Hi, data hall operators keep asking us for a floor-standing coolant distribution unit: one cabinet that pumps clean coolant round their liquid-cooled racks and hands the heat to the building's water, without the two ever mixing. Plan on 300 a year. It has to take 1.8 MW at 1,700 l/min, leave the racks 5 bar to spend, and supply them within 4 °C of the building water. They must never see more than 10 bar. Losing a pump or a power feed can't cost us that flow, and nor can changing a filter. Nothing over 50 µm may reach the cold plates. They're copper and the coolant is 25% propylene glycol, so nothing wet may corrode and foul them.

The bay is 1,850 mm wide and 1,200 deep, with 2,900 of headroom over our connections. Keep it under 2,700 kg dry. Units stand in rows with 1 m aisles front and rear, and the front and sides stay closed to air. The hall reaches 30 °C, and cold pipes mustn't sweat. Services come from above: ISO 2852 clamp ends for 76.1 mm tube to the racks, 4 in Class 150 flanges for building water (8 bar at most, 2 bar to spend), two 400 V three-phase feeds fused at 100 A, and Modbus/TCP. The truck's forks are 150 x 40 mm. Floor brackets take M10 bolts, and a truck nudging the base with 4 kN mustn't shift it. Drips inside have to be caught and reported, and nobody who opens the cabinet should get a finger on anything live.

We're a sheet-metal and pipe-welding shop. Our longest fold is 1,250 mm, and there's no money for dies or moulds.

## Design

**Two feeds settle the pumps**

The flow has to survive the loss of a pump or a feed. Three half-size pumps would cover a dead pump, but with only two feeds, two of them share one, and losing it leaves half the flow. So I use two full-size pumps, each with its own feed, drive and fuses. The controller has a 24 V supply from each feed as well.

The pump I pick gives 1,893 l/min at 7.7 bar. That is 0.0316 m³/s x 770 kPa = 24.3 kW of hydraulic power. Its 37 kW motor suits if pump and magnet coupling together reach 24.3 / 37 = 66% efficiency, which the maker has to confirm. It is a magnet-drive pump, with no shaft seal to wear and drip. A spring check valve on each outlet stops the running pump from pushing coolant back through the idle one.

With its motor, a pump is 1,141 mm long. Laid front to back with its joint, spool and suction valve it needs 1,141 + 5 + 72 + 100 = 1,318 mm, more than the whole bay. So both lie across the cabinet, one behind the other, 520 mm between shafts. They stand at the bottom, where 780 kg belongs. Their feet rest above the sills, so a pump slides out to the front or rear once its couplings are open and its bolts are out.

**Stacking the rest**

For the heat I weigh one large gasketed plate exchanger against three brazed ones of 667 kW. The gasketed one can be opened for cleaning, but it brings a heavy frame and long gaskets. The brazed units weigh 170 kg each and stand side by side in 890 mm, so I take those, with a 200 µm strainer on the building side because they can't be opened.

Filters need changing on the run. Two full-flow housings would do, but each needs main-size valves and a full-flow element. I choose four smaller ones in parallel, each between two valves, with 44 µm elements that pull out to the front. With one shut, the other three take 631 l/min each, or 2.7 m/s in a 70.1 mm bore.

The mains are 114.3 x 4 mm tube. The bore of 106.3 mm gives 3.6 m/s at full pump flow. In 76.1 mm tube it would be 8.2 m/s everywhere, with about eight times the friction. I can't avoid that speed at the two rack connections, whose size is given, so those stubs stay short. Hoop stress in the mains at 9 bar is 0.9 x 114.3 / (2 x 4) = 13 MPa. All made pipework is stainless 304, TIG welded and passivated, with EPDM seals.

Headers could hang on the exchangers' nozzles, but then those carry the pipes' weight. Instead, steel arms bolted to cross beams carry four of the five. The building water's outlet header is held only by a U-bolt round its riser, so the exchangers still bear part of that one. Their nozzles' load limit has to cover it, or the header needs a hanger. Each exchanger port joins through a grip coupling that slides back on a 90 mm nipple, so the unit comes out to the rear on its skids. The pumps join by flexible grooved couplings over a 5 mm gap, which take up vibration and misalignment.

A control valve in the building water's outlet holds the supply temperature, and a room sensor lets the controller keep it above the dew point.

**Live parts in a cabinet full of water**

Two drive boxes and a controls box sit at the front above the pumps, behind the doors. Coolant pipes cross over them, so each has a closed hood with kerbs that send drips down blank side walls. Air slots are 5 mm wide, in the floors and in the drive covers.

A pan of 1,540 x 856 mm lies under the pipe joints, and a tray under the filter mouths keeps the front motor dry. Both carry water to a drain hose at a rear plinth corner. Leak ropes lie in the pan and on the hoods.

Motors and drives lose about 5.7 kW to the air. At 15 °C of rise that needs 5,700 / (1.2 x 1,005 x 15) = 0.32 m³/s. The front and sides are closed, so air enters through the lowest rear panel and leaves by two roof fans. One fan alone should give 0.36 m³/s, while a shutter closes the other.

**Frame and doors**

The posts are 2,156 mm long, far beyond our 1,250 mm fold, so the frame is sawn tube, mostly 40 x 40 x 3 mm, MIG welded and powder coated. Panels are laser cut from 2 mm sheet. Edges within the brake's reach are folded, and longer ones take a welded flat bar.

A single front door would swing about 1.5 m into a 1 m aisle. Two doors reach out about 735 mm. One handle draws two rods 28 mm; they engage the rails by 18 mm, so they come 10 mm clear. The right door overlaps the left and holds it shut.

Pumps, exchangers, valves, drives, couplings, weld elbows, clamps and latches are bought. What we make needs the laser, brake, saw, drill, lathe, pipe bender and welding.

**Order of assembly**

Weld and coat the frame. Lay in the pan and bolt down the pumps. Couple the suction pipework; fit the tray, tank and side-stream filter; lower in the filter bank. Next come the beams, exchangers and upper headers, then the electrical boxes, which are fitted out and wired in place. Hang the doors, fit the roof and its pipes, and hang the panels last.

**Against the brief**

Five changes asked for below aren't in the model that follows yet, and all five hold up its release.

- **Heat:** 3 x 667 = 2,001 kW, met on the exchangers' rating. They are chosen for a 3 °C approach; to be tested.
- **No mixing:** only the exchangers' plates part the two liquids. Their tightness isn't shown; each unit has to be leak tested between its sides.
- **Flow:** 1,893 l/min from either pump, met on its rating.
- **Pressure for the racks:** I estimate 2.1 bar lost inside, which leaves 5.6; to be tested.
- **10 bar limit:** the relief valve lifts at 9, but a G1/2 valve can't pass a pump's full flow. The controller must slow or stop the pump first; to be tested. As a controller can fail, a pressure switch wired straight to both drives must also stop them; its setting has to be worked out so that the racks stay under 10 bar.
- **Loss of a pump or feed:** full flow remains, met. The changeover is to be tested.
- **Filter change and 50 µm:** met, with three filters carrying the flow and 44 µm mesh.
- **Corrosion:** met with stainless steel and EPDM, provided the exchangers are ordered with copper braze.
- **Size:** 1,653 x 1,078 x 2,582 mm over latches, handle and flanges, met.
- **Mass:** I carry 2,409 kg dry against 2,700; to be weighed.
- **Aisles:** met, with doors at 735 mm and exchangers 600 mm deep.
- **Hall air:** 30 + 15 = 45 °C against the drives' 50 °C, met by calculation; to be tested.
- **Sweating:** the coolant side relies on the dew point control; to be tested. The building water's pipes have no insulation, so they sweat whenever that water is colder than the dew point: missed there. They, their fittings and the exchangers need closed-cell insulation, its thickness worked out for the coldest water; it takes room round the couplings. The exchangers stand only 10 mm apart, so it must wrap all three together, and the 122 mm roof holes must be widened to let it through.
- **Building water:** about 1.5 bar lost, estimated; to be tested. For the 8 bar, exchangers and grip couplings are rated at 16; the ratings of the strainer, control valve and threaded fittings are still to be confirmed.
- **Connections:** clamp ends and Modbus/TCP met. The flanges fit but face the rear, so the site's pipes must turn down to them there: missed, as services come from above. Both roof pipes must end upward instead. Each feed draws about 37,000 / (1.73 x 400 x 0.81) = 66 A, met.
- **Forks:** pockets are 196 mm wide and 44 high, met, but 4 mm of headroom is tight on a rough floor: if the operators have any, the plinth must be taller.
- **4 kN nudge:** if only four of the 14 bolts share it, a push along the plinth wall gives a bearing stress of 1,000 / (10 x 4) = 25 MPa. A push from the aisle bends the wall, 25 mm below its weld: 25,000 / (70 x 4² / 6) = 134 MPa over a 70 mm strip. Met in the plinth by calculation, as S235 yields at 235 MPa. The nuts behind the wall can be reached only from below, with hands under 2.4 t on the forks. So M10 nuts must be welded behind all 14 holes, and the brackets bolted on from the aisles once the unit is down.
- **Drips:** met under the pipe joints inside the cabinet. The exchangers and the tank reach about 40 mm behind the pan, and sprays and the joints above the roof aren't caught either; the buyer has to say whether they must be. A sloped lip behind the pan must catch what falls from those two units, low enough for a pump to slide out over it.
- **Live parts:** met, with screwed covers and 5 mm slots, too narrow for the 12 mm test finger.
- **Shop limits:** the longest fold is 1,050 mm and nothing needs a die or mould, met. Whether we can build 300 a year isn't shown; the hours per unit must be worked out.

Some weak spots stay open. The exchangers have no valves of their own, so changing one stops the unit. So does cleaning the single strainer. If the operators can't allow such stops, the strainer needs a valved twin, and the exchangers need valves and a fourth unit. The 8.2 m/s in the rack stubs is about twice what is usual; larger or more rack connections would cut it, which I must ask for. The drives are plain ones with a choke, so they put more harmonics on the feeds than low-harmonic drives, which are larger. If the feeds can't take that, the larger ones must go in; I have yet to ask.

design.py (build123d, millimetres) builds the pieces and their assembly, and ends with product, the parts list, where each made piece names the folder of its shop programs. Its other words: bodies: what moves as one, the first standing still; joins: how the copies of a body hold; joints: a tree, each at 0 in the pose drawn; stops: copies that meet at the end of a range; loops: pins that close a linkage; cables: drawn only; order: each copy with the way it comes from, and how far; show: about six seconds of the product at work; along: threaded on before the wire is fixed; carries: the load of its use; yearly: how many are made in a year; spec: the ratings, loads, sizes and flows of such a product; tools: tool points with their payload. Part 1 of 4:

FILE: design.py
"""Floor-standing 2 MW liquid-to-liquid coolant distribution unit."""
from collections import namedtuple
from math import asin, atan2, cos, degrees, hypot, radians, sin, tan

from build123d import *

RIGHT, REAR, UP = Vector(1, 0, 0), Vector(0, 1, 0), Vector(0, 0, 1)
LEFT, FRONT, DOWN = -RIGHT, -REAR, -UP
SIDES, CUT = (-1, 1), Mode.SUBTRACT
Bore = namedtuple("Bore", "d at along depth pitch", defaults=[0])  # tapped if it has a pitch
Section = namedtuple("Section", "type w h wall", defaults=[0])
Bar = namedtuple("Bar", "section length holes", defaults=[()])
Tube = namedtuple("Tube", "d wall bend")
Pipe = namedtuple("Pipe", "tube route holes origin")
Turned = namedtuple("Turned", "outside inside")  # (diameter, z), from z = 0
Panel = namedtuple("Panel", "width height latch screw")  # latch and screw: heights over its middle
Thread = namedtuple("Thread", "d pitch")
Screw = namedtuple("Screw", "d pitch length flange key")

# Every screw has a serrated flange, which locks it and bites through the powder coat to earth what it holds: ISO 7380-2 and DIN 6921
M5_SHORT, M5_MIDDLE, M5_LONG = [Screw(5, 0.8, length, 11.8, 3) for length in (10, 12, 16)]
M6, M6_LONG = [Screw(6, 1, length, 13.6, 4) for length in (10, 16)]
M8, M12 = Screw(8, 1.25, 25, 18, 13), Screw(12, 1.75, 40, 26.6, 16)

# Cabinet
WIDTH, DEPTH, HEIGHT = 1650, 1050, 2250
SHEET, PLATE, GAP = 2, 4, 3  # every fold has an inside radius of one thickness
SLIP = 0.3  # play of a round piece in the hole that it is welded or snapped into
LONGEST_FOLD = 1250  # longer edges take a welded stiffener for their flange
POST, POST_WALL, POST_R, PLUG = 40, 3, 4, 3
DECK_Z, LOW_Z, RAIL_W = 52, 615, 30  # the low rails are thinner than the posts, and so lie recessed
IN_X, IN_Y, TOP_Z = WIDTH / 2 - POST, DEPTH / 2 - POST, HEIGHT - SHEET - POST
PLINTH_H, FORK_X, FORK_W = DECK_Z - PLATE, 404, 204
NOTCH_X, NOTCH_H, ANCHOR_D, ANCHOR_Z, ANCHOR_X, ANCHOR_PITCH = 793, 38, 11, 23, 570, 155
PANEL_DEPTH, STRIP_W, STRIP_T = 20, 50, 6
LATCH_IN, LATCH_D, LATCH_Z, SCREW_Z = 63, 44, (410, 2010), (210, 1215)
CUP_D, CUP_FLOOR, M6_HOLE, RIVET_NUT_D, CAM_DEPTH = 25, 4, 8, 9, PANEL_DEPTH + STRIP_T + 0.6
# Unfastened, a panel still hangs on two pegs, whose heads catch behind the strips until it is lifted
PEG_DOWN, PEG_FOOT, PEG_NECK, PEG_HEAD, PEG_HOLE, PEG_NOSE = 60, 22, 8, 12, 12.5, 4
PEG_LIFT = (PEG_HOLE - PEG_NECK) / 2
LOWER_H, LOWER_Z = LOW_Z - DECK_Z - 2 * GAP, (LOW_Z + DECK_Z) / 2
UPPER_H, UPPER_Z = TOP_Z - LOW_Z - POST - 2 * GAP, (TOP_Z + LOW_Z + POST) / 2
FRONT_PANEL = Panel(2 * (IN_X - GAP), LOWER_H, LATCH_Z[0] - LOWER_Z, SCREW_Z[0] - LOWER_Z)
LOWER_PANEL = FRONT_PANEL._replace(width=2 * (IN_Y - GAP))
UPPER_PANEL = Panel(LOWER_PANEL.width, UPPER_H, LATCH_Z[1] - UPPER_Z, SCREW_Z[1] - UPPER_Z)
REAR_PANEL = Panel(FRONT_PANEL.width, 714, 200, -200)  # three; the lowest, behind the motors, lets the air in
REAR_Z = [(TOP_Z + DECK_Z) / 2 + k * 718 for k in (-1, 0, 1)]
ROOF_IN, ROOF_RIB_Y = 5, (-120, 400)
# Two fans draw the motors' and drives' air out; one alone gives 360 l/s against 45 Pa
FAN_X, FAN_Y, FAN_W, FAN_T, FAN_PITCH, FAN_D, FAN_BORE, FAN_HUB, FAN_MOTOR = 400, 250, 280, 80, 250, 250, 256, 90, 16
FANS = [(FAN_X + s * (FAN_W + GAP) / 2, FAN_Y) for s in SIDES]
FAN_HOLES = [(s * FAN_PITCH / 2, t * FAN_PITCH / 2) for s in SIDES for t in SIDES]
FAN_SCREWS = [(x + dx, y + dy) for x, y in FANS for dx, dy in FAN_HOLES]
ROOF_SCREWS = [(x, s * (IN_Y + POST / 2)) for s in SIDES for x in (-750, -250, 250, 750)]

# Doors
DOOR_W, DOOR_DEPTH, DOOR_OPEN = IN_X - 1.5 * GAP, 28, 110
DOOR_X, FACE_Y = (DOOR_W + GAP) / 2, -DEPTH / 2
HINGE_Z, HINGE_IN, HINGE_DEPTH = (800, 1490, 2060), 45, 13  # concealed hinges
HINGE_X, HINGE_Y = IN_X - GAP - HINGE_IN, FACE_Y + HINGE_DEPTH
LUG_T, EYE_R, HOOK_R, PIN_D, PIN_HOLE, WASHER_T, CLIP_T = 8, 10, 59, 10, 10.4, 2, 1
HANDLE_X, HANDLE_Z, HANDLE_L, HANDLE_SCREW_Z = 42, 1275, 160, (1150, 1225)
SPINDLE, SPINDLE_BOSS, CRANK_R, CRANK_DEPTH = 8, 22, 20, 30  # two-rod lock
ROD, ROD_DEPTH, ROD_HOOK, ROD_BITE, ROD_HOLE, ROD_LEAD, GUIDE_IN = Tube(8, 0, 12), 17, 33, 18, 11, 1.5, 40
THROW = CRANK_R * cos(radians(45))
ROD_X, ROD_Y = (HANDLE_X + THROW, HANDLE_X - THROW), FACE_Y + ROD_DEPTH  # lower rod, upper rod
# The rods' tapered tips draw the doors on to rubber pads, which keep the rods against the front of their holes
TIP_L, TIP_TAPER, ROD_HOLE_Y = 22, 12, ROD_Y + (ROD_HOLE - ROD.d) / 2 - 0.1
ROD_ENDS = (LOW_Z + POST - ROD_BITE, TOP_Z + ROD_BITE)
STOP_W, STOP_H, RUBBER, RUBBER_SQUEEZE = 60, 20, 3, 0.6
GUIDE_Z = (LOW_Z + POST + GUIDE_IN, TOP_Z - GUIDE_IN)
SCREEN_X, SCREEN_Z, SCREEN_W, SCREEN_H, SCREEN_T, GLASS = 383, 1413, 150, 92, 25, (126, 72)
SCREEN_SCREWS, CASE_THREAD = [(s * 60, t * 32) for s in SIDES for t in SIDES], 13
BADGE_X, BADGE_Z, BADGE_W, BADGE_H = 534, 1408, 84, 68

# Pipework
MAIN, BRANCH, SMALL = Tube(114.3, 4, 170), Tube(76.1, 3, 115), Tube(33.7, 2, 60)
ELBOW = {MAIN: 102, BRANCH: 95, SMALL: 38}  # centre to end of EN 10253 weld elbows
JOINT, COUPLING_W, CAP_T = 3, {MAIN: 88, BRANCH: 88, SMALL: 46}, 8  # JOINT: between two pipe ends in a coupling
NIPPLE_L = {BRANCH: 90, SMALL: 50}  # a grip coupling slides right back on to its nipple, and so frees the unit
VALVE_L, METER_L, STRAINER_L, CONTROL_SEAT = {MAIN: 100, BRANCH: 70, SMALL: 50}, 200, 300, 80
BEARER_H, SHAFT_H, FOOT_T, FOOT_HOLE = 40, 190, 20, 17
FOOT_Z = DECK_Z + POST + BEARER_H + PLATE  # a packer, picked from 2 to 6 thick, brings each pump in line with its suction pipe
PUMP_X, PUMP_Y, PUMP_Z, PUMP_FEET, PUMP_BOLT_Y = -290, 260, FOOT_Z + SHAFT_H, (0, 450, 780), 200
RISER_X, YOKE_HALF, SUCTION_TOP, METER_Z = -690, PUMP_Y - ELBOW[MAIN], 590, 1420
FILTER_X, FILTER_Z, FILTER_Y, STUB_L = [107 + 170 * k for k in range(4)], 890, -260, 75
SUCTION_X, DISCHARGE_Z = RISER_X + ELBOW[MAIN] + VALVE_L[MAIN], FILTER_Z - ELBOW[MAIN] - 2 * VALVE_L[MAIN]
# Flexible 4 in grooved couplings (AWWA C606) take up the pumps' misalignment and vibration; with their seals slid back, a pump slides out
SPOOL, SPOOL_L, SPOOL_TAP, PUMP_GAP, KEY_GROOVE = MAIN._replace(wall=6), 72, 50, 5, (110.1, 15.9, 25.4)
SLEEVE_D, SLEEVE_W, SLEEVE_SQUEEZE = 132, 26, 0.7
LOW_HEADER_Z = FILTER_Z + 2 * STUB_L + VALVE_L[BRANCH]
PORT_X, PORT_Y, HX_STUD_X, ELBOW_RISE, HX_NOZZLE = 72, -60, 80, ELBOW[BRANCH] + NIPPLE_L[BRANCH], 57
HX_X, HX_Y, HX_Z, HX_SIZE = [-20 + 300 * k for k in range(3)], 170, LOW_HEADER_Z + ELBOW_RISE + JOINT + HX_NOZZLE, (290, 600, 440)
TOP_HEADER_Z = 2 * HX_Z + HX_SIZE[2] - LOW_HEADER_Z
HEADER_X = (-45, 740)
INLET_Y, OUTLET_Y, CONTROL_Z, OUTLET_TOP = 2 * PORT_Y - FILTER_Y, 280, 1560, 2180
ROOF_PIPE_Z, ROOF_ELBOW, ELBOW_X, INLET_X, OUTLET_X, FLANGE_Y = 2467, 160, -675, -95, -365, 524
STRAINER_X = ELBOW_X + ELBOW[MAIN]
STAND_Y, STAND_W, SADDLE, STAND_FOOT, STAND_SCREWS = 455, 100, 32, 45, [(s * 32, -30) for s in SIDES]  # SADDLE: from its top to the pipe's axis
RETURN_X, RETURN_Y, RETURN_Z, SUPPLY_X, PORT_Z, TAP_Z = -72, -360, 2160, 21, 2373, 2328
# A split plate on a rubber seal shuts the roof round the two coolant stubs, and braces them against the site's pipes
PORT_PITCH, PORT_PLATE_R = hypot(SUPPLY_X - RETURN_X, FILTER_Y - RETURN_Y), 100
PORT_HALVES = [Pos((RETURN_X + SUPPLY_X) / 2, (RETURN_Y + FILTER_Y) / 2, HEIGHT) * Rot(0, 0, degrees(atan2(FILTER_Y - RETURN_Y, SUPPLY_X - RETURN_X)) + a) for a in (0, 180)]
PORT_SCREWS = [(x, y) for s in SIDES for x, y in ((s * 148, 20), (s * 60, 85))]
PORT_NUTS = [tuple((half * Pos(point)).position)[:2] for half in PORT_HALVES for point in PORT_SCREWS]
TANK_X, TANK_Y, TANK_D, TANK_LINE_Z, TANK_BOLT_X, HANGER_T = -590, 320, 300, 480, 25, 20
SIDE_X, SIDE_Z, SIDE_RISE = (RISER_X + PUMP_X) / 2, 425, ELBOW[SMALL] + NIPPLE_L[SMALL]
SIDE_VALVE_S = SIDE_X - RISER_X - ELBOW[SMALL] - VALVE_L[SMALL]  # from a main's axis to the valve of a side line
G14, G12 = Thread(13.16, 1.337), Thread(20.96, 1.814)  # ISO 228 G1/4 and G1/2
BOSS_D, BOSS_L, BOSS_THREAD, FITTING_SHANK, TAP_DRILL = {G14: 21.7, G12: SMALL.d}, 34, 17, {G14: 12, G12: 14}, {G14: 11.8, G12: 19.1}
SENSOR_L, RELIEF_X, HOSE, HOSE_Y, BARB_Z, BARB_L = 68, -130, Tube(25, 3, 70), (20, 115), 40, 45
RIM_T, RIM_ANGLE, GASKET_GAP, SQUEEZE, GROOVE_R, GROOVE_DEPTH = 2.85, 20, 1.7, 0.55, 2, 1.6  # ISO 2852 clamp ends
RIM_D, GROOVE_D, FERRULE_L = {BRANCH: 91, MAIN: 130}, {BRANCH: 83.5, MAIN: 122}, {BRANCH: 21.5, MAIN: 28}
FLANGE_L, FLANGE_PCD, FLANGE_HOLE, FLANGE_BORE, HUB_WELD = 33, 190.5, 19, 116.1, 5  # ASME B16.5 4 in Class 150 slip-on
SEAT_L, SEAT_DEPTH, SEAT_CONE, SHELL_L = 50, 36, 28, 195  # the cone lifts an element off the shell's floor into its seat
LID_T, PILOT_L, SPIGOT_L, ELEMENT_D, ELEMENT_BORE, VENT_R, FILTER_DRAIN_Y = 12, 16, 8, 80, 70, 22, -350
SEAT_S = STUB_L + VALVE_L[BRANCH]  # _S: forward from the filter header's axis
FERRULE_S = SEAT_S + SEAT_L + SHELL_L
CLAMP_REACH = FERRULE_L[MAIN] + GASKET_GAP  # from a ferrule's weld to the face that is clamped to it
LID_S = FERRULE_S + CLAMP_REACH
SEAL_T, SEAL_SQUEEZE, FLOOR_S = 6, 1.2, SEAT_S + SEAT_L - SEAT_DEPTH  # an element's end seals are squeezed between seat and lid
ELEMENT_L = LID_S - PILOT_L - FLOOR_S - 2 * (SEAL_T - SEAL_SQUEEZE)
# A tray under the filters' mouths and drains keeps the front motor dry; it runs off into the pan, and that out at the plinth's rear corner
TRAY_X, TRAY_Y, TRAY = 295, -IN_Y - (POST - RAIL_W) / 2, (810, 200, POST)  # TRAY_Y: its front, on the low rail
TRAY_SCREWS = [(k * 340, POST / 2) for k in (-1, 0, 1)]
WASTE, WASTE_L, WASTE_DROP, TRAY_WASTE, PAN_WASTE = Thread(26.44, 1.814), 16, 26, (-60, -340), (660, 300)  # ISO 228 G3/4

# Inner frame and electrical boxes
CHANNEL, SILL_Y, PAN = Section("channel", 80, 45, 6), 460, (1540, 856, 38)
ARM, ARM_X, ARM_FRONT = Section("rect", 30, 20), (-30, 725), -340  # four arms on the beams carry the headers
ARM_Z = (LOW_HEADER_Z + (MAIN.d + ARM.h) / 2, TOP_HEADER_Z - (MAIN.d + ARM.h) / 2)
BEAM_Z, BEAM_L, BEAM_BOLT_X, GAUGE = [z - s * (ARM.h + CHANNEL.w) / 2 for z, s in zip(ARM_Z, SIDES)], 1568, 770, 27
BOX_Y, FRONT_BEAM_Y, REAR_BEAM_Y = -180, MAIN.d / 2, OUTLET_Y + MAIN.d / 2
RAIL_X, U_BOLT_R, U_BOLT_LEG = WIDTH / 2 - PANEL_DEPTH - STRIP_T, MAIN.d / 2 + 5, 95
HX_FEET = [(s * HX_STUD_X, y + GAUGE - HX_Y) for y in (FRONT_BEAM_Y, REAR_BEAM_Y) for s in SIDES]
HX_SKID, SKID_THREAD = HX_Z - BEAM_Z[0] - CHANNEL.w / 2, 24  # on its skids an exchanger's nozzles clear the beams, and it slides out to the rear
BOX_W, BOX_DEPTH, BOX_SCREW_X, LIP, COVER_SCREW_X, COVER_SCREW_IN = 295, 240, 125, 26, 110, 16
DRIVE_BOX, CONTROL_BOX = (1000, 2040), (1190, 1965)  # bottom and top
BOX_X, BOX_PITCH = 522, 305
BOXES = [(-BOX_X, DRIVE_BOX), (BOX_PITCH - BOX_X, DRIVE_BOX), (BOX_X, CONTROL_BOX)]
HOOD, HOOD_BACK = (BOX_W + 6, 280, 14), 4  # a closed hood is seam welded on each box; its kerbs send drips down the blank side walls
GLAND_X, GLAND_Y, GLAND_D, POWER_CABLE = 60, (-378, -330), 40, 26  # GLAND_Y: in the floor, and in the hood over the disconnect's terminals
DRIVE, DRIVE_Z, DRIVE_TAB, SWITCH_Z, DIN_Z, EARTH_Z, TOOTHED_T, CLINCH_D = (200, 560, 220), 1390, (180, 27), 1840, (1500, 1740), 1020, 0.7, 8.7
DRIVE_SCREWS = [(s * 70, DRIVE_Z + t * (DRIVE[1] / 2 + 15)) for s in SIDES for t in SIDES]
# A drive draws its air through the floor of its box and the window of a baffle, and blows it out through the cover
SLOT_W, SLOT_PITCH, SLOTS, OUTLET_Z, BAFFLE_Z = 5, 8, 33, [SWITCH_Z + s * 100 for s in SIDES], DRIVE_Z - DRIVE[1] / 2 - 1 - SHEET
SWITCH_SCREWS = [(s * 90, SWITCH_Z) for s in SIDES]
FUSE_X, FUSE_Z, TAB_PITCH, DEW_SENSOR_Z = 122, 1810, 104, 400
FUSE_SCREWS = [(FUSE_X, FUSE_Z + s * TAB_PITCH / 2) for s in SIDES]
DIN_SCREWS, SUPPLY_AT, CONTROLLER_AT = [(s * 110, z) for z in DIN_Z for s in SIDES], (-70, -4), 66
SUPPLY_SWITCHES = [(s * 50, DIN_Z[1]) for s in SIDES]
ROOF_GLANDS = [(x - GLAND_X, GLAND_Y[1]) for x, _ in BOXES]
STAND_NUTS = [(x + dx, STAND_Y + dy) for x in (INLET_X, OUTLET_X) for dx, dy in STAND_SCREWS]

# Sawn bars lie along x, about their middle
SQUARE, RAIL, STRIP = Section("box", POST, POST, POST_WALL), Section("box", RAIL_W, POST, POST_WALL), Section("rect", STRIP_W, STRIP_T)
VENT = Bore(5, (0, 0, -POST / 2), UP, POST_WALL)  # lets the welding gas out


def strip(bottom, top, screw_heights, panel_tops):
    """Tapped for the panels' screws, and drilled for their pegs."""
    holes = [(6, z, 1) for z in screw_heights] + [(PEG_HOLE, z - PEG_DOWN + PEG_LIFT, 0) for z in panel_tops]
    return Bar(STRIP, top - bottom, [Bore(d, (z - (bottom + top) / 2, 0, STRIP_T / 2), DOWN, STRIP_T, pitch) for d, z, pitch in holes])


def beam(web=(), top=(), bottom=ARM_X):
    """A cross beam: (d, x, pitch) in its web, and bolt holes in its upper and lower flange."""
    return Bar(CHANNEL, BEAM_L, [*[Bore(9, (x, CHANNEL.w / 2, GAUGE), FRONT, CHANNEL.wall) for x in (-BEAM_BOLT_X, BEAM_BOLT_X, *bottom)],
                                 *[Bore(d, (x, 0, 0), UP, CHANNEL.wall, pitch) for d, x, pitch in web],
                                 *[Bore(11, (x, -CHANNEL.w / 2, GAUGE), REAR, CHANNEL.wall) for x in top]])


def arm(beams, headers, screws=()):
    """Tapped for two beams and a hanger, and drilled for the U-bolts of the headers; all are given by their y."""
    length = beams[1] + CHANNEL.h - ARM_FRONT
    holes = [(8, y + GAUGE, 1.25) for y in beams] + [(11, y + s * U_BOLT_R, 0) for y in headers for s in SIDES] + [(6, y, 1) for y, _ in screws]
    return Bar(ARM, length, [Bore(d, (y - ARM_FRONT - length / 2, 0, ARM.h / 2), DOWN, ARM.h, pitch) for d, y, pitch in holes])


HX_STUDS = [x + s * HX_STUD_X for x in HX_X for s in SIDES]
CORNER_POST = Bar(SQUARE, TOP_Z - DECK_Z)
TOP_RAIL = Bar(SQUARE, WIDTH - 2 * PLUG, [Bore(ROD_HOLE, (ROD_X[1], ROD_HOLE_Y + IN_Y + POST / 2, -POST / 2), UP, POST_WALL),
                                          *[Bore(RIVET_NUT_D, (x, 0, POST / 2), DOWN, POST_WALL) for x, y in ROOF_SCREWS if y > 0]])
LOW_RAIL = Bar(RAIL, 2 * IN_X, [Bore(ROD_HOLE, (ROD_X[0], ROD_HOLE_Y + IN_Y + POST / 2, POST / 2), DOWN, POST_WALL),
                                *[Bore(RIVET_NUT_D, (TRAY_X + x, RAIL_W / 2, 0), FRONT, POST_WALL) for x, _ in TRAY_SCREWS]])
SIDE_RAIL, SILL = Bar(RAIL, 2 * IN_Y, [VENT]), Bar(SQUARE, 1400)
BEARER = Bar(Section("rect", 50, BEARER_H), 2 * SILL_Y + POST,
             [Bore(12, (s * PUMP_Y + t * PUMP_BOLT_Y, 0, BEARER_H / 2), DOWN, BEARER_H, 1.75) for s in SIDES for t in SIDES])
PACKER = Bar(Section("rect", BEARER.section.w, PLATE), 2 * PUMP_BOLT_Y + 40, [Bore(FOOT_HOLE, (s * PUMP_BOLT_Y, 0, PLATE / 2), DOWN, PLATE) for s in SIDES])
LOWER_STRIP, UPPER_STRIP = strip(DECK_Z, LOW_Z, SCREW_Z[:1], [LOW_Z - GAP]), strip(LOW_Z + POST, TOP_Z, SCREW_Z[1:], [TOP_Z - GAP])
REAR_STRIP = strip(DECK_Z, TOP_Z, [z + REAR_PANEL.screw for z in REAR_Z] + [DEW_SENSOR_Z + s * TAB_PITCH / 2 for s in SIDES], [z + REAR_PANEL.height / 2 for z in REAR_Z])
SHELF_RAIL = Bar(CHANNEL, 2 * IN_Y - STRIP_W - 10, [Bore(10, (y + GAUGE, s * CHANNEL.w / 2, RAIL_X - BEAM_BOLT_X), FRONT * s, CHANNEL.wall)
                                          for y in (BOX_Y, FRONT_BEAM_Y, REAR_BEAM_Y) for s in SIDES])
FRONT_BEAM = beam([(11, RISER_X + s * U_BOLT_R, 0) for s in SIDES], HX_STUDS)
REAR_BEAM = beam([(d, x + s * r, 0) for d, x, r in ((11, OUTLET_X, U_BOLT_R), (9, TANK_X, TANK_BOLT_X)) for s in SIDES], HX_STUDS, ())
BOX_BEAM, TOP_BEAM = beam([(6, x + s * BOX_SCREW_X, 1) for x, _ in BOXES for s in SIDES], ARM_X), beam((), ARM_X, ())
LOW_ARM, TOP_ARM = arm((BOX_Y, FRONT_BEAM_Y), [FILTER_Y], STAND_SCREWS), arm((BOX_Y, REAR_BEAM_Y), [FILTER_Y, INLET_Y])
COVER_LIP = Bar(Section("rect", 30, STRIP_T), BOX_W - 2 * SHEET, [Bore(6, (s * COVER_SCREW_X, 15 - COVER_SCREW_IN, STRIP_T / 2), DOWN, STRIP_T, 1) for s in SIDES])
STIFFENER = Bar(Section("rect", 3, PANEL_DEPTH - SHEET), UPPER_H - 4 * SHEET)
STILE = Bar(Section("rect", 6, 25), STIFFENER.length)
RIB_T, RIB_L = STILE.section.w, 690  # a rib carries each hinge's moment across the door
RIB_EYE = Vector(RIB_L / 2 + STILE.section.w - HINGE_IN, HINGE_DEPTH - SHEET - STILE.section.h / 2, RIB_T / 2)
DOOR_RIB = Bar(Section("rect", STILE.section.h, RIB_T), RIB_L, [Bore(PIN_HOLE, RIB_EYE, DOWN, RIB_T)])
ASTRAGAL = Bar(Section("angle", 15, 30, 3), UPPER_H - 50)

# Threaded fittings on welded bosses: fitting, pipe, point on the pipe's axis, way out
THREADS = {"Bleed valve": G14, "Sample valve": G14, "Sensor": G14, "Probe": G12, "Air vent": G12, "Relief valve": G12, "Drain valve": G12}

SPOOLS = [*[Plane((SUCTION_X + SPOOL_L, s * PUMP_Y, PUMP_Z), DOWN, LEFT) for s in SIDES],
          *[Plane((PUMP_X, s * PUMP_Y, DISCHARGE_Z - SPOOL_L), REAR * s, UP) for s in SIDES]]  # from the grooved end, x toward the boss
TAPS = [("Bleed valve", "Return stub-1", (RETURN_X, RETURN_Y, TAP_Z), LEFT),
        ("Sample valve", "Return stub-1", (RETURN_X, RETURN_Y, TAP_Z), REAR),
        ("Sensor", "Return riser-1", (RISER_X, 0, 1080), RIGHT),
        ("Sensor", "Filter header-1", (-60, 0, FILTER_Z), FRONT),
        ("Sensor", "Low header-1", (15, FILTER_Y, LOW_HEADER_Z), FRONT),
        ("Sensor", "Supply header-1", (200, FILTER_Y, TOP_HEADER_Z), FRONT),
        ("Sensor", "Inlet header-1", (60, INLET_Y, TOP_HEADER_Z), REAR),
        ("Sensor", "Outlet header-1", (60, OUTLET_Y, LOW_HEADER_Z), DOWN),
        ("Probe", "Supply header-1", (280, FILTER_Y, TOP_HEADER_Z), FRONT),
        ("Air vent", "Supply header-1", (130, FILTER_Y, TOP_HEADER_Z), UP),
        ("Air vent", "Inlet header-1", (-190, INLET_Y, TOP_HEADER_Z), UP),
        ("Relief valve", "Filter header-1", (RELIEF_X, 0, FILTER_Z), UP),
        ("Drain valve", "Yoke-1", (RISER_X, 0, PUMP_Z), DOWN),
        ("Drain valve", "Outlet header-1", (400, OUTLET_Y, LOW_HEADER_Z), DOWN),
        ("Drain valve", "Filter header-1", (-190, 0, FILTER_Z), DOWN),  # empties all that stands on the check valves
        *[("Drain valve", f"Filter shell-{k}", (x, FILTER_DRAIN_Y, FILTER_Z), DOWN) for k, x in enumerate(FILTER_X, 1)],
        *[("Bleed valve", f"Pump spool-{k}", end.origin + end.z_dir * SPOOL_TAP, end.x_dir) for k, end in enumerate(SPOOLS, 1)]]  # drain and vent a valved-off pump
SET_IN = {MAIN: 53.5, BRANCH: 33}  # from a pipe's axis to the foot of a boss or small line
COPE_START, BRANCH_HOLE = {MAIN: 15, BRANCH: 42}, {MAIN: 104.95, BRANCH: 70, SMALL: SMALL.d + SLIP}


def outlet(d, point, way, tube=MAIN):
    """A hole through one wall of a pipe."""
    return Bore(d, Vector(point) + way * tube.d / 2, -way, tube.d / 2)


def run(tube, *route, branches=(), name="", cope=None):
    """A pipe through these corners, about the first. With cope, the axis of a main through that point, it is shaped to sit on it."""
    origin, route = Vector(route[0]), [Vector(p) - Vector(route[0]) for p in route]
    holes = [outlet(BRANCH_HOLE[size], Vector(point) - origin, way) for size, point, way in branches]
    holes += [outlet(BOSS_D[THREADS[fitting]] + SLIP, Vector(point) - origin, way, tube) for fitting, on, point, way in TAPS if on == name + "-1"]
    if cope:
        holes.append(Bore(MAIN.d + 0.15, cope * -tube.d / 2, cope, tube.d))
        route[0] = route[1].normalized() * COPE_START[tube]
    return Pipe(tube, route, holes, origin)


def header(name, y, z, ends, *rows, cope=None):
    return run(MAIN, *[(x, y, z) for x in ends], branches=[(BRANCH, (x, y, z), way) for xs, way in rows for x in xs], name=name, cope=cope)


COOLANT_X, WATER_X = [x + PORT_X for x in HX_X], [x - PORT_X for x in HX_X]
RETURN_WAY = Vector(RETURN_X - RISER_X, RETURN_Y).normalized()
TANK_WAY = Vector(TANK_X - RISER_X, TANK_Y).normalized()
RETURN_END = Vector(RETURN_X, RETURN_Y, RETURN_Z) + RETURN_WAY * 60
FERRULE_Z, ELBOW_Z = PORT_Z - FERRULE_L[BRANCH], ROOF_PIPE_Z - ROOF_ELBOW
PIPE_END_Y = FLANGE_Y - 6
YOKE = run(MAIN, (0, -YOKE_HALF, 0), (0, YOKE_HALF, 0), branches=[(MAIN, (0, 0, 0), UP), (SMALL, (0, 0, 0), DOWN)])
PUMP_SPOOL = Pipe(SPOOL, [Vector(), UP * SPOOL_L], [outlet(BOSS_D[G14] + SLIP, UP * SPOOL_TAP, RIGHT)], Vector())
SUCTION_BRANCH = run(MAIN, (RISER_X, 0, PUMP_Z), (RISER_X, 0, SUCTION_TOP), cope=REAR,
                     branches=[(SMALL, (RISER_X, 0, SIDE_Z), RIGHT), (SMALL, (RISER_X, 0, TANK_LINE_Z), TANK_WAY)])
TANK_LINE = run(SMALL, Vector(RISER_X, 0, TANK_LINE_Z) + TANK_WAY * (SIDE_VALVE_S + VALVE_L[SMALL]), (TANK_X, TANK_Y, TANK_LINE_Z), (TANK_X, TANK_Y, SUCTION_TOP))
SIDE_LINE = run(SMALL, (0, 0, SET_IN[MAIN]), (0, 0, SIDE_VALVE_S))
BRANCH_NIPPLE, SMALL_NIPPLE = [run(tube, (0, 0, 0), (0, 0, NIPPLE_L[tube])) for tube in (BRANCH, SMALL)]
STUB, PORT_STUB, LONG_STUB = [run(BRANCH, (0, 0, 0), (0, 0, length), cope=RIGHT) for length in (STUB_L, *[y - PORT_Y - ELBOW[BRANCH] for y in (INLET_Y, OUTLET_Y)])]
FILTER_HEADER = header("Filter header", 0, FILTER_Z, (PUMP_X, HEADER_X[1]), (FILTER_X, FRONT), cope=REAR)
FILTER_SHELL = run(MAIN, *[(FILTER_X[0], -s, FILTER_Z) for s in (SEAT_S + SEAT_L, FERRULE_S)], branches=[(BRANCH, (FILTER_X[0], FILTER_Y, FILTER_Z), UP)], name="Filter shell")
LOW_HEADER = header("Low header", FILTER_Y, LOW_HEADER_Z, HEADER_X, (FILTER_X, DOWN), (COOLANT_X, REAR))
SUPPLY_HEADER = header("Supply header", FILTER_Y, TOP_HEADER_Z, HEADER_X, ([SUPPLY_X], UP), (COOLANT_X, REAR))
INLET_HEADER = header("Inlet header", INLET_Y, TOP_HEADER_Z, (STRAINER_X + STRAINER_L, HEADER_X[1]), (WATER_X, FRONT))
OUTLET_HEADER = header("Outlet header", OUTLET_Y, LOW_HEADER_Z, (OUTLET_X + ELBOW[MAIN], WATER_X[-1] + 70), (WATER_X, FRONT))
SUPPLY_STUB = run(BRANCH, (SUPPLY_X, FILTER_Y, TOP_HEADER_Z), (SUPPLY_X, FILTER_Y, FERRULE_Z), cope=RIGHT)
RETURN_STUB = run(BRANCH, (RETURN_X, RETURN_Y, RETURN_Z), (RETURN_X, RETURN_Y, FERRULE_Z), name="Return stub", cope=RETURN_WAY)
RETURN_BEND = run(MAIN, RETURN_END, (RISER_X, 0, RETURN_Z), (RISER_X, 0, METER_Z + METER_L), branches=[(BRANCH, RETURN_STUB.origin, UP)])
RETURN_RISER = run(MAIN, (RISER_X, 0, SUCTION_TOP + JOINT), (RISER_X, 0, METER_Z), name="Return riser")
INLET_RISER = run(MAIN, (ELBOW_X, INLET_Y, TOP_HEADER_Z + ELBOW[MAIN]), (ELBOW_X, INLET_Y, ELBOW_Z - JOINT))
OUTLET_LEG = run(MAIN, (OUTLET_X, OUTLET_Y, LOW_HEADER_Z + ELBOW[MAIN]), (OUTLET_X, OUTLET_Y, CONTROL_Z))
OUTLET_RISER = run(MAIN, (OUTLET_X, OUTLET_Y, CONTROL_Z + VALVE_L[MAIN]), (OUTLET_X, OUTLET_Y, OUTLET_TOP))
ROOF_INLET = run(MAIN, (ELBOW_X + ROOF_ELBOW + JOINT, INLET_Y, ROOF_PIPE_Z), (INLET_X, INLET_Y, ROOF_PIPE_Z), (INLET_X, PIPE_END_Y, ROOF_PIPE_Z))
ROOF_OUTLET = run(MAIN, (OUTLET_X, OUTLET_Y, OUTLET_TOP + JOINT), (OUTLET_X, OUTLET_Y, ROOF_PIPE_Z), (OUTLET_X, PIPE_END_Y, ROOF_PIPE_Z))
LOWER_ROD, UPPER_ROD = [run(ROD, (x, ROD_Y + ROD_HOOK, HANDLE_Z + s * THROW), (x, ROD_Y, HANDLE_Z + s * THROW), (x, ROD_Y, end - s * TIP_L))
                        for x, s, end in zip(ROD_X, SIDES, ROD_ENDS)]
HOSE_Z, HOSE_END_Z, CORNER_X = FILTER_Z + SET_IN[MAIN] + BOSS_L + BARB_Z, DECK_Z + 20, (NOTCH_X + WIDTH / 2 - PLATE) / 2
WASTE_ELBOWS = [Plane((*PAN_WASTE, PLINTH_H), RIGHT, UP), Plane((*TRAY_WASTE, LOW_Z), REAR, UP)]  # x along the hose
PAN_BARB, TRAY_BARB = [p.origin + p.x_dir * HOSE_Y[0] + DOWN * WASTE_DROP for p in WASTE_ELBOWS]
RELIEF_HOSE = run(HOSE, *[(RELIEF_X, y, HOSE_Z) for y in HOSE_Y], (RELIEF_X, HOSE_Y[1], HOSE_END_Z))  # down into the drain pan
TRAY_HOSE = run(HOSE, TRAY_BARB, (TRAY_BARB.X, 0, TRAY_BARB.Z), (TRAY_BARB.X, 0, HOSE_END_Z))
PAN_HOSE = run(HOSE, PAN_BARB, (CORNER_X, PAN_BARB.Y, PAN_BARB.Z), (CORNER_X, DEPTH / 2, PAN_BARB.Z))
LID_HANDLE = run(ROD, (-38, 0, 0), (-38, 0, -32), (38, 0, -32), (38, 0, 0))


def rim(d, across, face):
    """A clamp rim that ends at face, with its tapered back."""
    return [(d, face - RIM_T - (across - d) / 2 * tan(radians(RIM_ANGLE))), (across, face - RIM_T), (across, face)]


def bore(tube):
    return tube.d - 2 * tube.wall


def steps(*lengths):
    """A stepped outline from (diameter, end) pairs."""
    starts = [0, *[end for _, end in lengths]]
    return [point for (d, end), start in zip(lengths, starts) for point in ((d, start), (d, end))]


PORT_FERRULE, MAIN_FERRULE = [Turned([(t.d, 0), *rim(t.d, RIM_D[t], FERRULE_L[t])], steps((bore(t), FERRULE_L[t]))) for t in (BRANCH, MAIN)]
PILOT_D, PILOT_END = bore(MAIN) - 0.6, LID_T + PILOT_L  # the pilot centres the lid in its ferrule, and carries it until it is clamped
FILTER_LID = Turned([(112, 0), *rim(112, RIM_D[MAIN], LID_T), (PILOT_D, LID_T), (PILOT_D, PILOT_END - 4), (PILOT_D - 5, PILOT_END),
                     (ELEMENT_BORE - 0.2, PILOT_END), (ELEMENT_BORE - 0.2, PILOT_END + SPIGOT_L)], [])
FILTER_SEAT = Turned([(BRANCH.d, 0), (BRANCH.d, 7), (MAIN.d, 14), (MAIN.d, SEAT_L)],
                     [*steps((bore(BRANCH), SEAT_L - SEAT_DEPTH), (ELEMENT_D + 1, SEAT_L - SEAT_CONE)), (bore(MAIN), SEAT_L)])
FLANGE = Turned([(MAIN.d + 0.1, -HUB_WELD), (MAIN.d + 2 * HUB_WELD, 0), *steps((135, 9), (229, FLANGE_L - 1.6), (157, FLANGE_L))],
                [(MAIN.d + 0.1, 0), *steps((FLANGE_BORE, FLANGE_L))])  # with the fillet weld that bridges from its hub to the pipe
FLANGE_HOLES = [Bore(FLANGE_HOLE, p.position + UP * (FLANGE_L - 1.6), DOWN, FLANGE_L) for p in PolarLocations(FLANGE_PCD / 2, 8, 22.5)]
LID_VENT = Bore(G14.d, (0, VENT_R, 0), UP, PILOT_END + SPIGOT_L, G14.pitch)
BOSSES = {g: Turned(steps((BOSS_D[g], BOSS_L)), steps((g.d, BOSS_THREAD), (TAP_DRILL[g], BOSS_L))) for g in (G14, G12)}
SCREW_CUP = Turned(steps((CUP_D, PANEL_DEPTH)), steps((18, PANEL_DEPTH - CUP_FLOOR), (M6_HOLE, PANEL_DEPTH)))
PIN_GRIP, PIN_TAIL, PIN_HEAD = LUG_T + WASHER_T + RIB_T + 0.8, 3, 14
PIN_GROOVE = (8, PIN_TAIL, PIN_TAIL + CLIP_T + 0.1)  # for a DIN 6799 8 clip
HINGE_PIN = Turned([(PIN_D - 2, 0), (PIN_D, 1), *steps((PIN_D, PIN_GROOVE[2] + PIN_GRIP), (PIN_HEAD, PIN_GROOVE[2] + PIN_GRIP + 3))[1:]], [])
HINGE_HOLE = Bore(PIN_HOLE, (0, 0, LUG_T), DOWN, LUG_T)
PEG_GROOVE = (PEG_NECK, PEG_NOSE, PEG_NOSE + STRIP_T + 2)  # 1 clear of each face of the strip
PEG_L = PEG_GROOVE[2] + PANEL_DEPTH - SHEET - 1
PANEL_PEG = Turned([(PEG_NECK, 0), (PEG_HEAD, 2), *steps((PEG_HEAD, PEG_GROOVE[2]), (PEG_FOOT, PEG_L))[1:]], [])
ROD_TIP = Turned([(1.5, 0), (ROD.d, TIP_TAPER), (ROD.d, TIP_L)], [])


# Features
def at(point, z=UP, x=None):
    return Plane(Vector(point), x_dir=x, z_dir=z).location


def rod(d, start, way, length, mode=Mode.ADD):
    with Locations(at(start, way)):
        Cylinder(d / 2, length, align=(Align.CENTER, Align.CENTER, Align.MIN), mode=mode)


def block(size, middle=(0, 0, 0), mode=Mode.ADD):
    with Locations(middle):
        Box(*size, mode=mode)


def drill(holes):
    for hole in holes:
        rod(hole.d, Vector(hole.at) - hole.along * 0.1, hole.along, hole.depth + 0.2, CUT)


def pierce(d, points, t=SHEET):
    drill([Bore(d, point, UP, t) for point in points])


def air_slots(middle, length, pitch, columns, rows=1):
    with BuildSketch() as slots:
        with Locations(middle):
            with GridLocations(pitch, length + 30, columns, rows):
                SlotOverall(length, SLOT_W, rotation=90)
    extrude(slots.sketch, SHEET, mode=CUT)


def sawn(bar):
    kind, w, h, wall = bar.section
    with BuildPart() as part:
        with BuildSketch(Plane.YZ):
            if kind == "box":
                RectangleRounded(w, h, POST_R)
                RectangleRounded(w - 2 * wall, h - 2 * wall, POST_R - wall, mode=CUT)
            elif kind == "channel":
                Rectangle(w, h, align=(Align.CENTER, Align.MIN))
                with Locations((0, wall)):
                    Rectangle(w - 2 * wall, h, align=(Align.CENTER, Align.MIN), mode=CUT)
            elif kind == "angle":
                Polygon((0, 0), (w, 0), (w, wall), (wall, wall), (wall, h), (0, h), align=None)
            else:
                Rectangle(w, h)
        extrude(amount=bar.length / 2, both=True)
        drill(bar.holes)
    return part.part


def piped(pipe, lead_in=0):
    d, wall, radius = pipe.tube
    with BuildPart() as part:
        with BuildLine() as line:
            FilletPolyline(*pipe.route, radius=radius) if len(pipe.route) > 2 else Line(*pipe.route)
        with BuildSketch(Plane(pipe.route[0], z_dir=pipe.route[1] - pipe.route[0])):
            Circle(d / 2)
            if wall:
                Circle(d / 2 - wall, mode=CUT)
        sweep(path=line.wire())
        if lead_in:
            chamfer(part.faces().filter_by(GeomType.PLANE).edges(), lead_in)
        drill(pipe.holes)
    return part.part


def turned(shape, groove=None):
    """groove: diameter and height of a face that has a gasket groove."""
    inside = shape.inside or [(0, 0), (0, shape.outside[-1][1])]
    with BuildPart() as part:
        with BuildSketch(Plane.XZ):
            Polygon(*[(d / 2, z) for d, z in shape.outside + inside[::-1]], align=None)
        revolve(axis=Axis.Z)
        if groove:
            with Locations((0, 0, groove[1] + GROOVE_R - GROOVE_DEPTH)):
                Torus(groove[0] / 2, GROOVE_R, mode=CUT)
    return part.part


def grooved(body, d, low, high):
    with BuildPart() as part:
        add(body)
        with BuildSketch(Plane.XY.offset(low)):
            Circle(d)
            Circle(d / 2, mode=CUT)
        extrude(amount=high - low, mode=CUT)
    return part.part


def tray(length, width, depth, folds, t=SHEET):
    """A sheet on XY with flanges folded up at its "x" ends, its "y" ends or both."""
    with BuildPart() as part:
        for ends, plane, span, along in (("x", Plane.XZ, length, width), ("y", Plane.YZ, width, length)):
            if ends in folds:
                with BuildSketch(plane):
                    with Locations((0, depth)):
                        RectangleRounded(span, 2 * depth, 2 * t)
                        RectangleRounded(span - 2 * t, 2 * (depth - t), t, mode=CUT)
                        Rectangle(span, depth, align=(Align.CENTER, Align.MIN), mode=CUT)
                extrude(amount=along / 2 - 2 * t * (len(folds) - 1), both=True)
    return part.part


def fixings(spec, inset, height):
    return [(s * (spec.width / 2 + GAP - inset), height) for s in SIDES]


def panel(spec, vented=False):
    with BuildPart() as part:
        add(tray(spec.width, spec.height, PANEL_DEPTH, "x" * (spec.height < LONGEST_FOLD) + "y" * (spec.width < LONGEST_FOLD)))
        pierce(LATCH_D, fixings(spec, LATCH_IN, spec.latch))
        pierce(CUP_D + 0.2, fixings(spec, STRIP_W / 2, spec.screw))
        if vented:
            air_slots((0, 0), 260, 12, 96, 2)
    return part.part


# Frame
def make_fork_channel(): return tray(FORK_W, DEPTH, PLINTH_H, "x", PLATE)
def make_post(): return sawn(CORNER_POST)
def make_top_rail(): return sawn(TOP_RAIL)
def make_low_rail(): return sawn(LOW_RAIL)
def make_side_rail(): return sawn(SIDE_RAIL)
def make_sill(): return sawn(SILL)
def make_bearer(): return sawn(BEARER)
def make_lower_strip(): return sawn(LOWER_STRIP)
def make_upper_strip(): return sawn(UPPER_STRIP)
def make_rear_strip(): return sawn(REAR_STRIP)
def make_shelf_rail(): return sawn(SHELF_RAIL)
def make_front_beam(): return sawn(FRONT_BEAM)
def make_rear_beam(): return sawn(REAR_BEAM)
def make_box_beam(): return sawn(BOX_BEAM)
def make_top_beam(): return sawn(TOP_BEAM)
def make_low_arm(): return sawn(LOW_ARM)
def make_top_arm(): return sawn(TOP_ARM)
def make_packer(): return sawn(PACKER)
def make_drain_pan(): return basin(PAN, PAN_WASTE)

def make_pan_side(): return basin_side(PAN)
def make_filter_tray(): return basin(TRAY, (TRAY_WASTE[0] - TRAY_X, TRAY_WASTE[1] - TRAY_Y - SHEET - TRAY[1] / 2))
def make_tray_front(): return basin_side(TRAY, TRAY_SCREWS)
def make_tray_back(): return basin_side(TRAY)


def basin(size, waste):
    with BuildPart() as part:
        add(tray(*size, "x"))
        pierce(WASTE.d + 1, [waste])
    return part.part


def basin_side(size, screws=()):
    with BuildPart() as part:
        with BuildSketch() as outline:
            Rectangle(size[0], size[2], align=(Align.CENTER, Align.MIN))
            fillet(outline.vertices().group_by(Axis.Y)[0], 2 * SHEET)
        extrude(amount=SHEET)
        pierce(M6_HOLE, screws)
    return part.part


def make_deck():
    with BuildPart() as part:
        add(tray(WIDTH, DEPTH, DECK_Z, "x", PLATE))
        pierce(10, [(s * (IN_X + 8), t * (IN_Y + POST / 2)) for s in SIDES for t in SIDES], PLATE)  # the posts vent and drain here
        pierce(WASTE.d + 3, [(PAN_WASTE[0], -PAN_WASTE[1])], PLATE)
    return part.part


def make_plinth_middle():
    with BuildPart() as part:
        with BuildSketch():
            Rectangle(2 * FORK_X - FORK_W, PLINTH_H, align=(Align.CENTER, Align.MIN))
        extrude(amount=PLATE)
        pierce(ANCHOR_D, [(k * ANCHOR_PITCH, ANCHOR_Z) for k in (-1, 0, 1)], PLATE)
    return part.part


def make_plinth_end():
    start, end = FORK_X + FORK_W / 2 - ANCHOR_X, WIDTH / 2 - 2 * PLATE - ANCHOR_X
    with BuildPart() as part:
        with BuildSketch():
            Polygon((start, 0), (NOTCH_X - ANCHOR_X, 0), (NOTCH_X - ANCHOR_X, NOTCH_H), (end, NOTCH_H), (end, PLINTH_H), (start, PLINTH_H), align=None)
        extrude(amount=PLATE)
        pierce(ANCHOR_D, [(k * ANCHOR_PITCH, ANCHOR_Z) for k in (0, 1)], PLATE)
    return part.part


# Panels
def make_front_panel(): return panel(FRONT_PANEL)
def make_lower_panel(): return panel(LOWER_PANEL)
def make_upper_panel(): return panel(UPPER_PANEL)
def make_rear_panel(): return panel(REAR_PANEL)
def make_intake_panel(): return panel(REAR_PANEL, vented=True)
def make_stiffener(): return sawn(STIFFENER)
def make_screw_cup(): return turned(SCREW_CUP)
def make_panel_peg(): return grooved(turned(PANEL_PEG), *PEG_GROOVE)


def make_roof():
    with BuildPart() as part:
        with BuildSketch():
            RectangleRounded(WIDTH - 2 * ROOF_IN, DEPTH - 2 * ROOF_IN, 4)
            with Locations((RETURN_X, RETURN_Y)):
                for angle in (90, 180):  # the bosses of the return stub pass here
                    Rectangle(72, 28, angle, align=(Align.MIN, Align.CENTER), mode=CUT)
        extrude(amount=SHEET)
        pierce(RIM_D[BRANCH] + 4, [(RETURN_X, RETURN_Y), (SUPPLY_X, FILTER_Y)])
        pierce(122, [(ELBOW_X, INLET_Y), (OUTLET_X, OUTLET_Y)])
        pierce(GLAND_D, ROOF_GLANDS)
        pierce(M6_HOLE, ROOF_SCREWS)
        pierce(6, FAN_SCREWS)
        pierce(CLINCH_D, STAND_NUTS + PORT_NUTS)
        pierce(FAN_BORE, FANS)
    return part.part


def port_half(hole, t, edge):
    """Half of a plate round both coolant stubs; its straight edge lies at y = edge."""
    with BuildPart() as part:
        with BuildSketch():
            SlotCenterToCenter(PORT_PITCH, 2 * PORT_PLATE_R)
            with GridLocations(PORT_PITCH, 0, 2, 1):
                Circle(hole / 2, mode=CUT)
            split(bisect_by=Plane.ZX.offset(edge))
        extrude(amount=t)
        pierce(M6_HOLE, PORT_SCREWS, t)
    return part.part


def make_port_plate(): return port_half(BRANCH.d + 2, PLATE, 0.5)
def make_port_seal(): return port_half(BRANCH.d - 1, RUBBER, 0)


# Doors
def make_left_door(): return tray(DOOR_W, UPPER_H, DOOR_DEPTH, "y")
def make_stile(): return sawn(STILE)
def make_door_rib(): return sawn(DOOR_RIB)
def make_astragal(): return sawn(ASTRAGAL)
def make_lower_rod(): return piped(LOWER_ROD, ROD_LEAD)
def make_upper_rod(): return piped(UPPER_ROD, ROD_LEAD)
def make_rod_tip(): return turned(ROD_TIP)
def make_hinge_pin(): return grooved(turned(HINGE_PIN), *PIN_GROOVE)


def make_right_door():
    def spot(x, z):
        return DOOR_X - x, z - UPPER_Z

    with BuildPart() as part:
        add(make_left_door())
        pierce(SPINDLE_BOSS + 0.4, [spot(HANDLE_X, HANDLE_Z)])
        pierce(30, [spot(SCREEN_X, SCREEN_Z)])
        pierce(6, [spot(HANDLE_X, z) for z in HANDLE_SCREW_Z] + [spot(SCREEN_X + x, SCREEN_Z + z) for x, z in SCREEN_SCREWS])
        drill([Bore(12, (DOOR_X - x, s * UPPER_H / 2, ROD_DEPTH), FRONT * s, SHEET) for x, s in zip(ROD_X, SIDES)])
    return part.part


def make_frame_lug():
    """Hooks from the post and its strip round the swinging stile to the hinge pin; the stile meets its arm when the door is right open."""
    corner = HINGE_IN - STILE.section.w, SHEET + STILE.section.h - HINGE_DEPTH
    arm = degrees(atan2(corner[1], corner[0]) + asin(EYE_R / hypot(*corner))) + DOOR_OPEN
    strip_x, post_y = RAIL_X - HINGE_X, POST - HINGE_DEPTH
    with BuildPart() as part:
        with BuildSketch():
            SlotArc(CenterArc((0, 0), HOOK_R, 30, arm - 30), 2 * EYE_R)
            SlotCenterPoint((HOOK_R / 2 * cos(radians(arm)), HOOK_R / 2 * sin(radians(arm))), (0, 0), 2 * EYE_R)
            Polygon((strip_x, post_y), (strip_x, HOOK_R + EYE_R), (0, HOOK_R + EYE_R), (0, HOOK_R), align=None)
            with Locations((IN_X - HINGE_X, -HINGE_DEPTH)):
                Rectangle(POST, POST, align=Align.MIN, mode=CUT)
        extrude(amount=LUG_T)
        drill([HINGE_HOLE])
    return part.part


def make_door_stop():
    with BuildPart() as part:
        with BuildSketch() as outline:
            Rectangle(STOP_W, STOP_H, align=(Align.CENTER, Align.MIN))
            fillet(outline.vertices().group_by(Axis.Y)[-1], 4)
        extrude(amount=PLATE)
    return part.part


def make_rod_guide():
    with BuildPart() as part:
        with BuildSketch() as outline:
            with Locations((0, SHEET - ROD_DEPTH)):
                Rectangle(32, 24, align=(Align.CENTER, Align.MIN))
            fillet(outline.vertices().group_by(Axis.Y)[-1], 8)
        extrude(amount=PLATE)
        pierce(ROD.d + 0.6, [(0, 0)], PLATE)
    return part.part


def make_crank():
    with BuildPart() as part:
        with BuildSketch():
            SlotCenterToCenter(2 * CRANK_R, 20)
            Rectangle(SPINDLE + 0.3, SPINDLE + 0.3, mode=CUT)
        extrude(amount=PLATE)
        pierce(ROD.d + 0.4, [(s * CRANK_R, 0) for s in SIDES], PLATE)
    return part.part


def make_badge():
    with BuildPart() as part:
        with BuildSketch():
            RectangleRounded(BADGE_W, BADGE_H, 1)
        extrude(amount=SHEET)
    return part.part


# Pipework
def make_yoke(): return piped(YOKE)
def make_pump_spool(): return grooved(piped(PUMP_SPOOL), *KEY_GROOVE)
def make_suction_branch(): return piped(SUCTION_BRANCH)
def make_tank_line(): return piped(TANK_LINE)
def make_side_line(): return piped(SIDE_LINE)
def make_stub(): return piped(STUB)
def make_port_stub(): return piped(PORT_STUB)
def make_long_stub(): return piped(LONG_STUB)
def make_branch_nipple(): return piped(BRANCH_NIPPLE)
def make_small_nipple(): return piped(SMALL_NIPPLE)
def make_filter_header(): return piped(FILTER_HEADER)
def make_low_header(): return piped(LOW_HEADER)
def make_supply_header(): return piped(SUPPLY_HEADER)
def make_inlet_header(): return piped(INLET_HEADER)
def make_outlet_header(): return piped(OUTLET_HEADER)
def make_supply_stub(): return piped(SUPPLY_STUB)
def make_return_stub(): return piped(RETURN_STUB)
def make_return_bend(): return piped(RETURN_BEND)
def make_return_riser(): return piped(RETURN_RISER)
def make_inlet_riser(): return piped(INLET_RISER)
def make_outlet_leg(): return piped(OUTLET_LEG)
def make_outlet_riser(): return piped(OUTLET_RISER)
def make_roof_inlet(): return piped(ROOF_INLET)
def make_roof_outlet(): return piped(ROOF_OUTLET)
def make_filter_shell(): return piped(FILTER_SHELL)
def make_lid_handle(): return piped(LID_HANDLE)
def make_header_cap(): return turned(Turned(steps((MAIN.d, CAP_T)), []))
def make_small_boss(): return turned(BOSSES[G14])
def make_large_boss(): return turned(BOSSES[G12])
def make_filter_seat(): return turned(FILTER_SEAT)
def make_pipe_stand(): return saddle(ROOF_PIPE_Z - HEIGHT)
def make_header_hanger(): return saddle(ARM_Z[0] - ARM.h / 2 - FILTER_Z)


def make_filter_lid():
    with BuildPart() as part:
        add(turned(FILTER_LID, (GROOVE_D[MAIN], LID_T)))
        drill([LID_VENT])
    return part.part


def saddle(reach):
    """An angle with its heel on y = 0, and a seat in its upright for a main whose axis lies at reach."""
    with BuildPart() as part:
        add(tray(STAND_W, 2 * STAND_FOOT, reach - SADDLE, "y", PLATE).translate(FRONT * STAND_FOOT))
        split(bisect_by=Plane.XZ.offset(STAND_FOOT), keep=Keep.BOTTOM)
        drill([Bore(MAIN.d + 0.1, (0, 0, reach), FRONT, PLATE)])
        pierce(M6_HOLE, STAND_SCREWS, PLATE)
    return part.part


# Electrical boxes
def shell(heights, clinch_nuts):
    middle = sum(heights) / 2
    with BuildPart() as part:
        add(tray(BOX_W, heights[1] - heights[0], BOX_DEPTH, "x"))
        pierce(M6_HOLE, [(s * BOX_SCREW_X, z - middle) for s in SIDES for z in BEAM_Z])
        pierce(CLINCH_D, [(x, z - middle) for x, z in clinch_nuts])
    return part.part


def cover(heights, knobs, outlets=()):
    height, middle = heights[1] - heights[0], sum(heights) / 2
    with BuildPart() as part:
        add(tray(BOX_W + 4 * SHEET, height - 2 * GAP, 16, "x"))
        pierce(M6_HOLE, [(s * COVER_SCREW_X, t * (height / 2 - COVER_SCREW_IN)) for s in SIDES for t in SIDES])
        pierce(68, [(x, z - middle) for x, z in knobs])
        for z in outlets:
            air_slots((0, z - middle), 100, SLOT_PITCH, SLOTS)
    return part.part


def make_drive_shell(): return shell(DRIVE_BOX, DRIVE_SCREWS + SWITCH_SCREWS + FUSE_SCREWS)
def make_control_shell(): return shell(CONTROL_BOX, DIN_SCREWS)
def make_drive_cover(): return cover(DRIVE_BOX, [(0, SWITCH_Z)], OUTLET_Z)
def make_control_cover(): return cover(CONTROL_BOX, SUPPLY_SWITCHES)
def make_cover_lip(): return sawn(COVER_LIP)

def make_box_end():
    """The floor of a box, from its back wall at y = 0 to the lip that the cover is screwed to."""
    depth = BOX_DEPTH - SHEET
    with BuildPart() as part:
        add(tray(BOX_W - 2 * SHEET, 2 * depth, LIP, "y"))
        split(bisect_by=Plane.XZ, keep=Keep.BOTTOM)
        chamfer(part.edges().filter_by(Axis.Z).group_by(Axis.Y)[0], SHEET)
        pierce(GLAND_D, [(s * GLAND_X, BOX_Y - GLAND_Y[0] - SHEET) for s in SIDES])
        air_slots((0, 90), 150, SLOT_PITCH, SLOTS)
        drill([Bore(CLINCH_D, (s * COVER_SCREW_X, depth, COVER_SCREW_IN), FRONT, SHEET) for s in SIDES])
    return part.part


def make_box_hood():
    with BuildPart() as part:
        add(tray(*HOOD, "y"))
        pierce(GLAND_D, [(s * GLAND_X, GLAND_Y[1] - BOX_Y - HOOD_BACK + HOOD[1] / 2) for s in SIDES])
    return part.part


def make_baffle():
    """Shuts the way round the drive, from the back wall at y = 0 to the cover."""
    with BuildPart() as part:
        with BuildSketch() as outline:
            Rectangle(BOX_W - 2 * SHEET, BOX_DEPTH - SHEET - 1, align=(Align.CENTER, Align.MIN))
            chamfer(outline.vertices().group_by(Axis.Y)[0], SHEET)
            RectangleRounded(DRIVE_TAB[0] + 6, 2 * (DRIVE[2] - 16), 4, mode=CUT)
        extrude(amount=SHEET)
    return part.part


# Bought units, by their outsides and their passages
def make_port_ferrule(): return turned(PORT_FERRULE, (GROOVE_D[BRANCH], FERRULE_L[BRANCH]))
def make_main_ferrule(): return turned(MAIN_FERRULE, (GROOVE_D[MAIN], FERRULE_L[MAIN]))
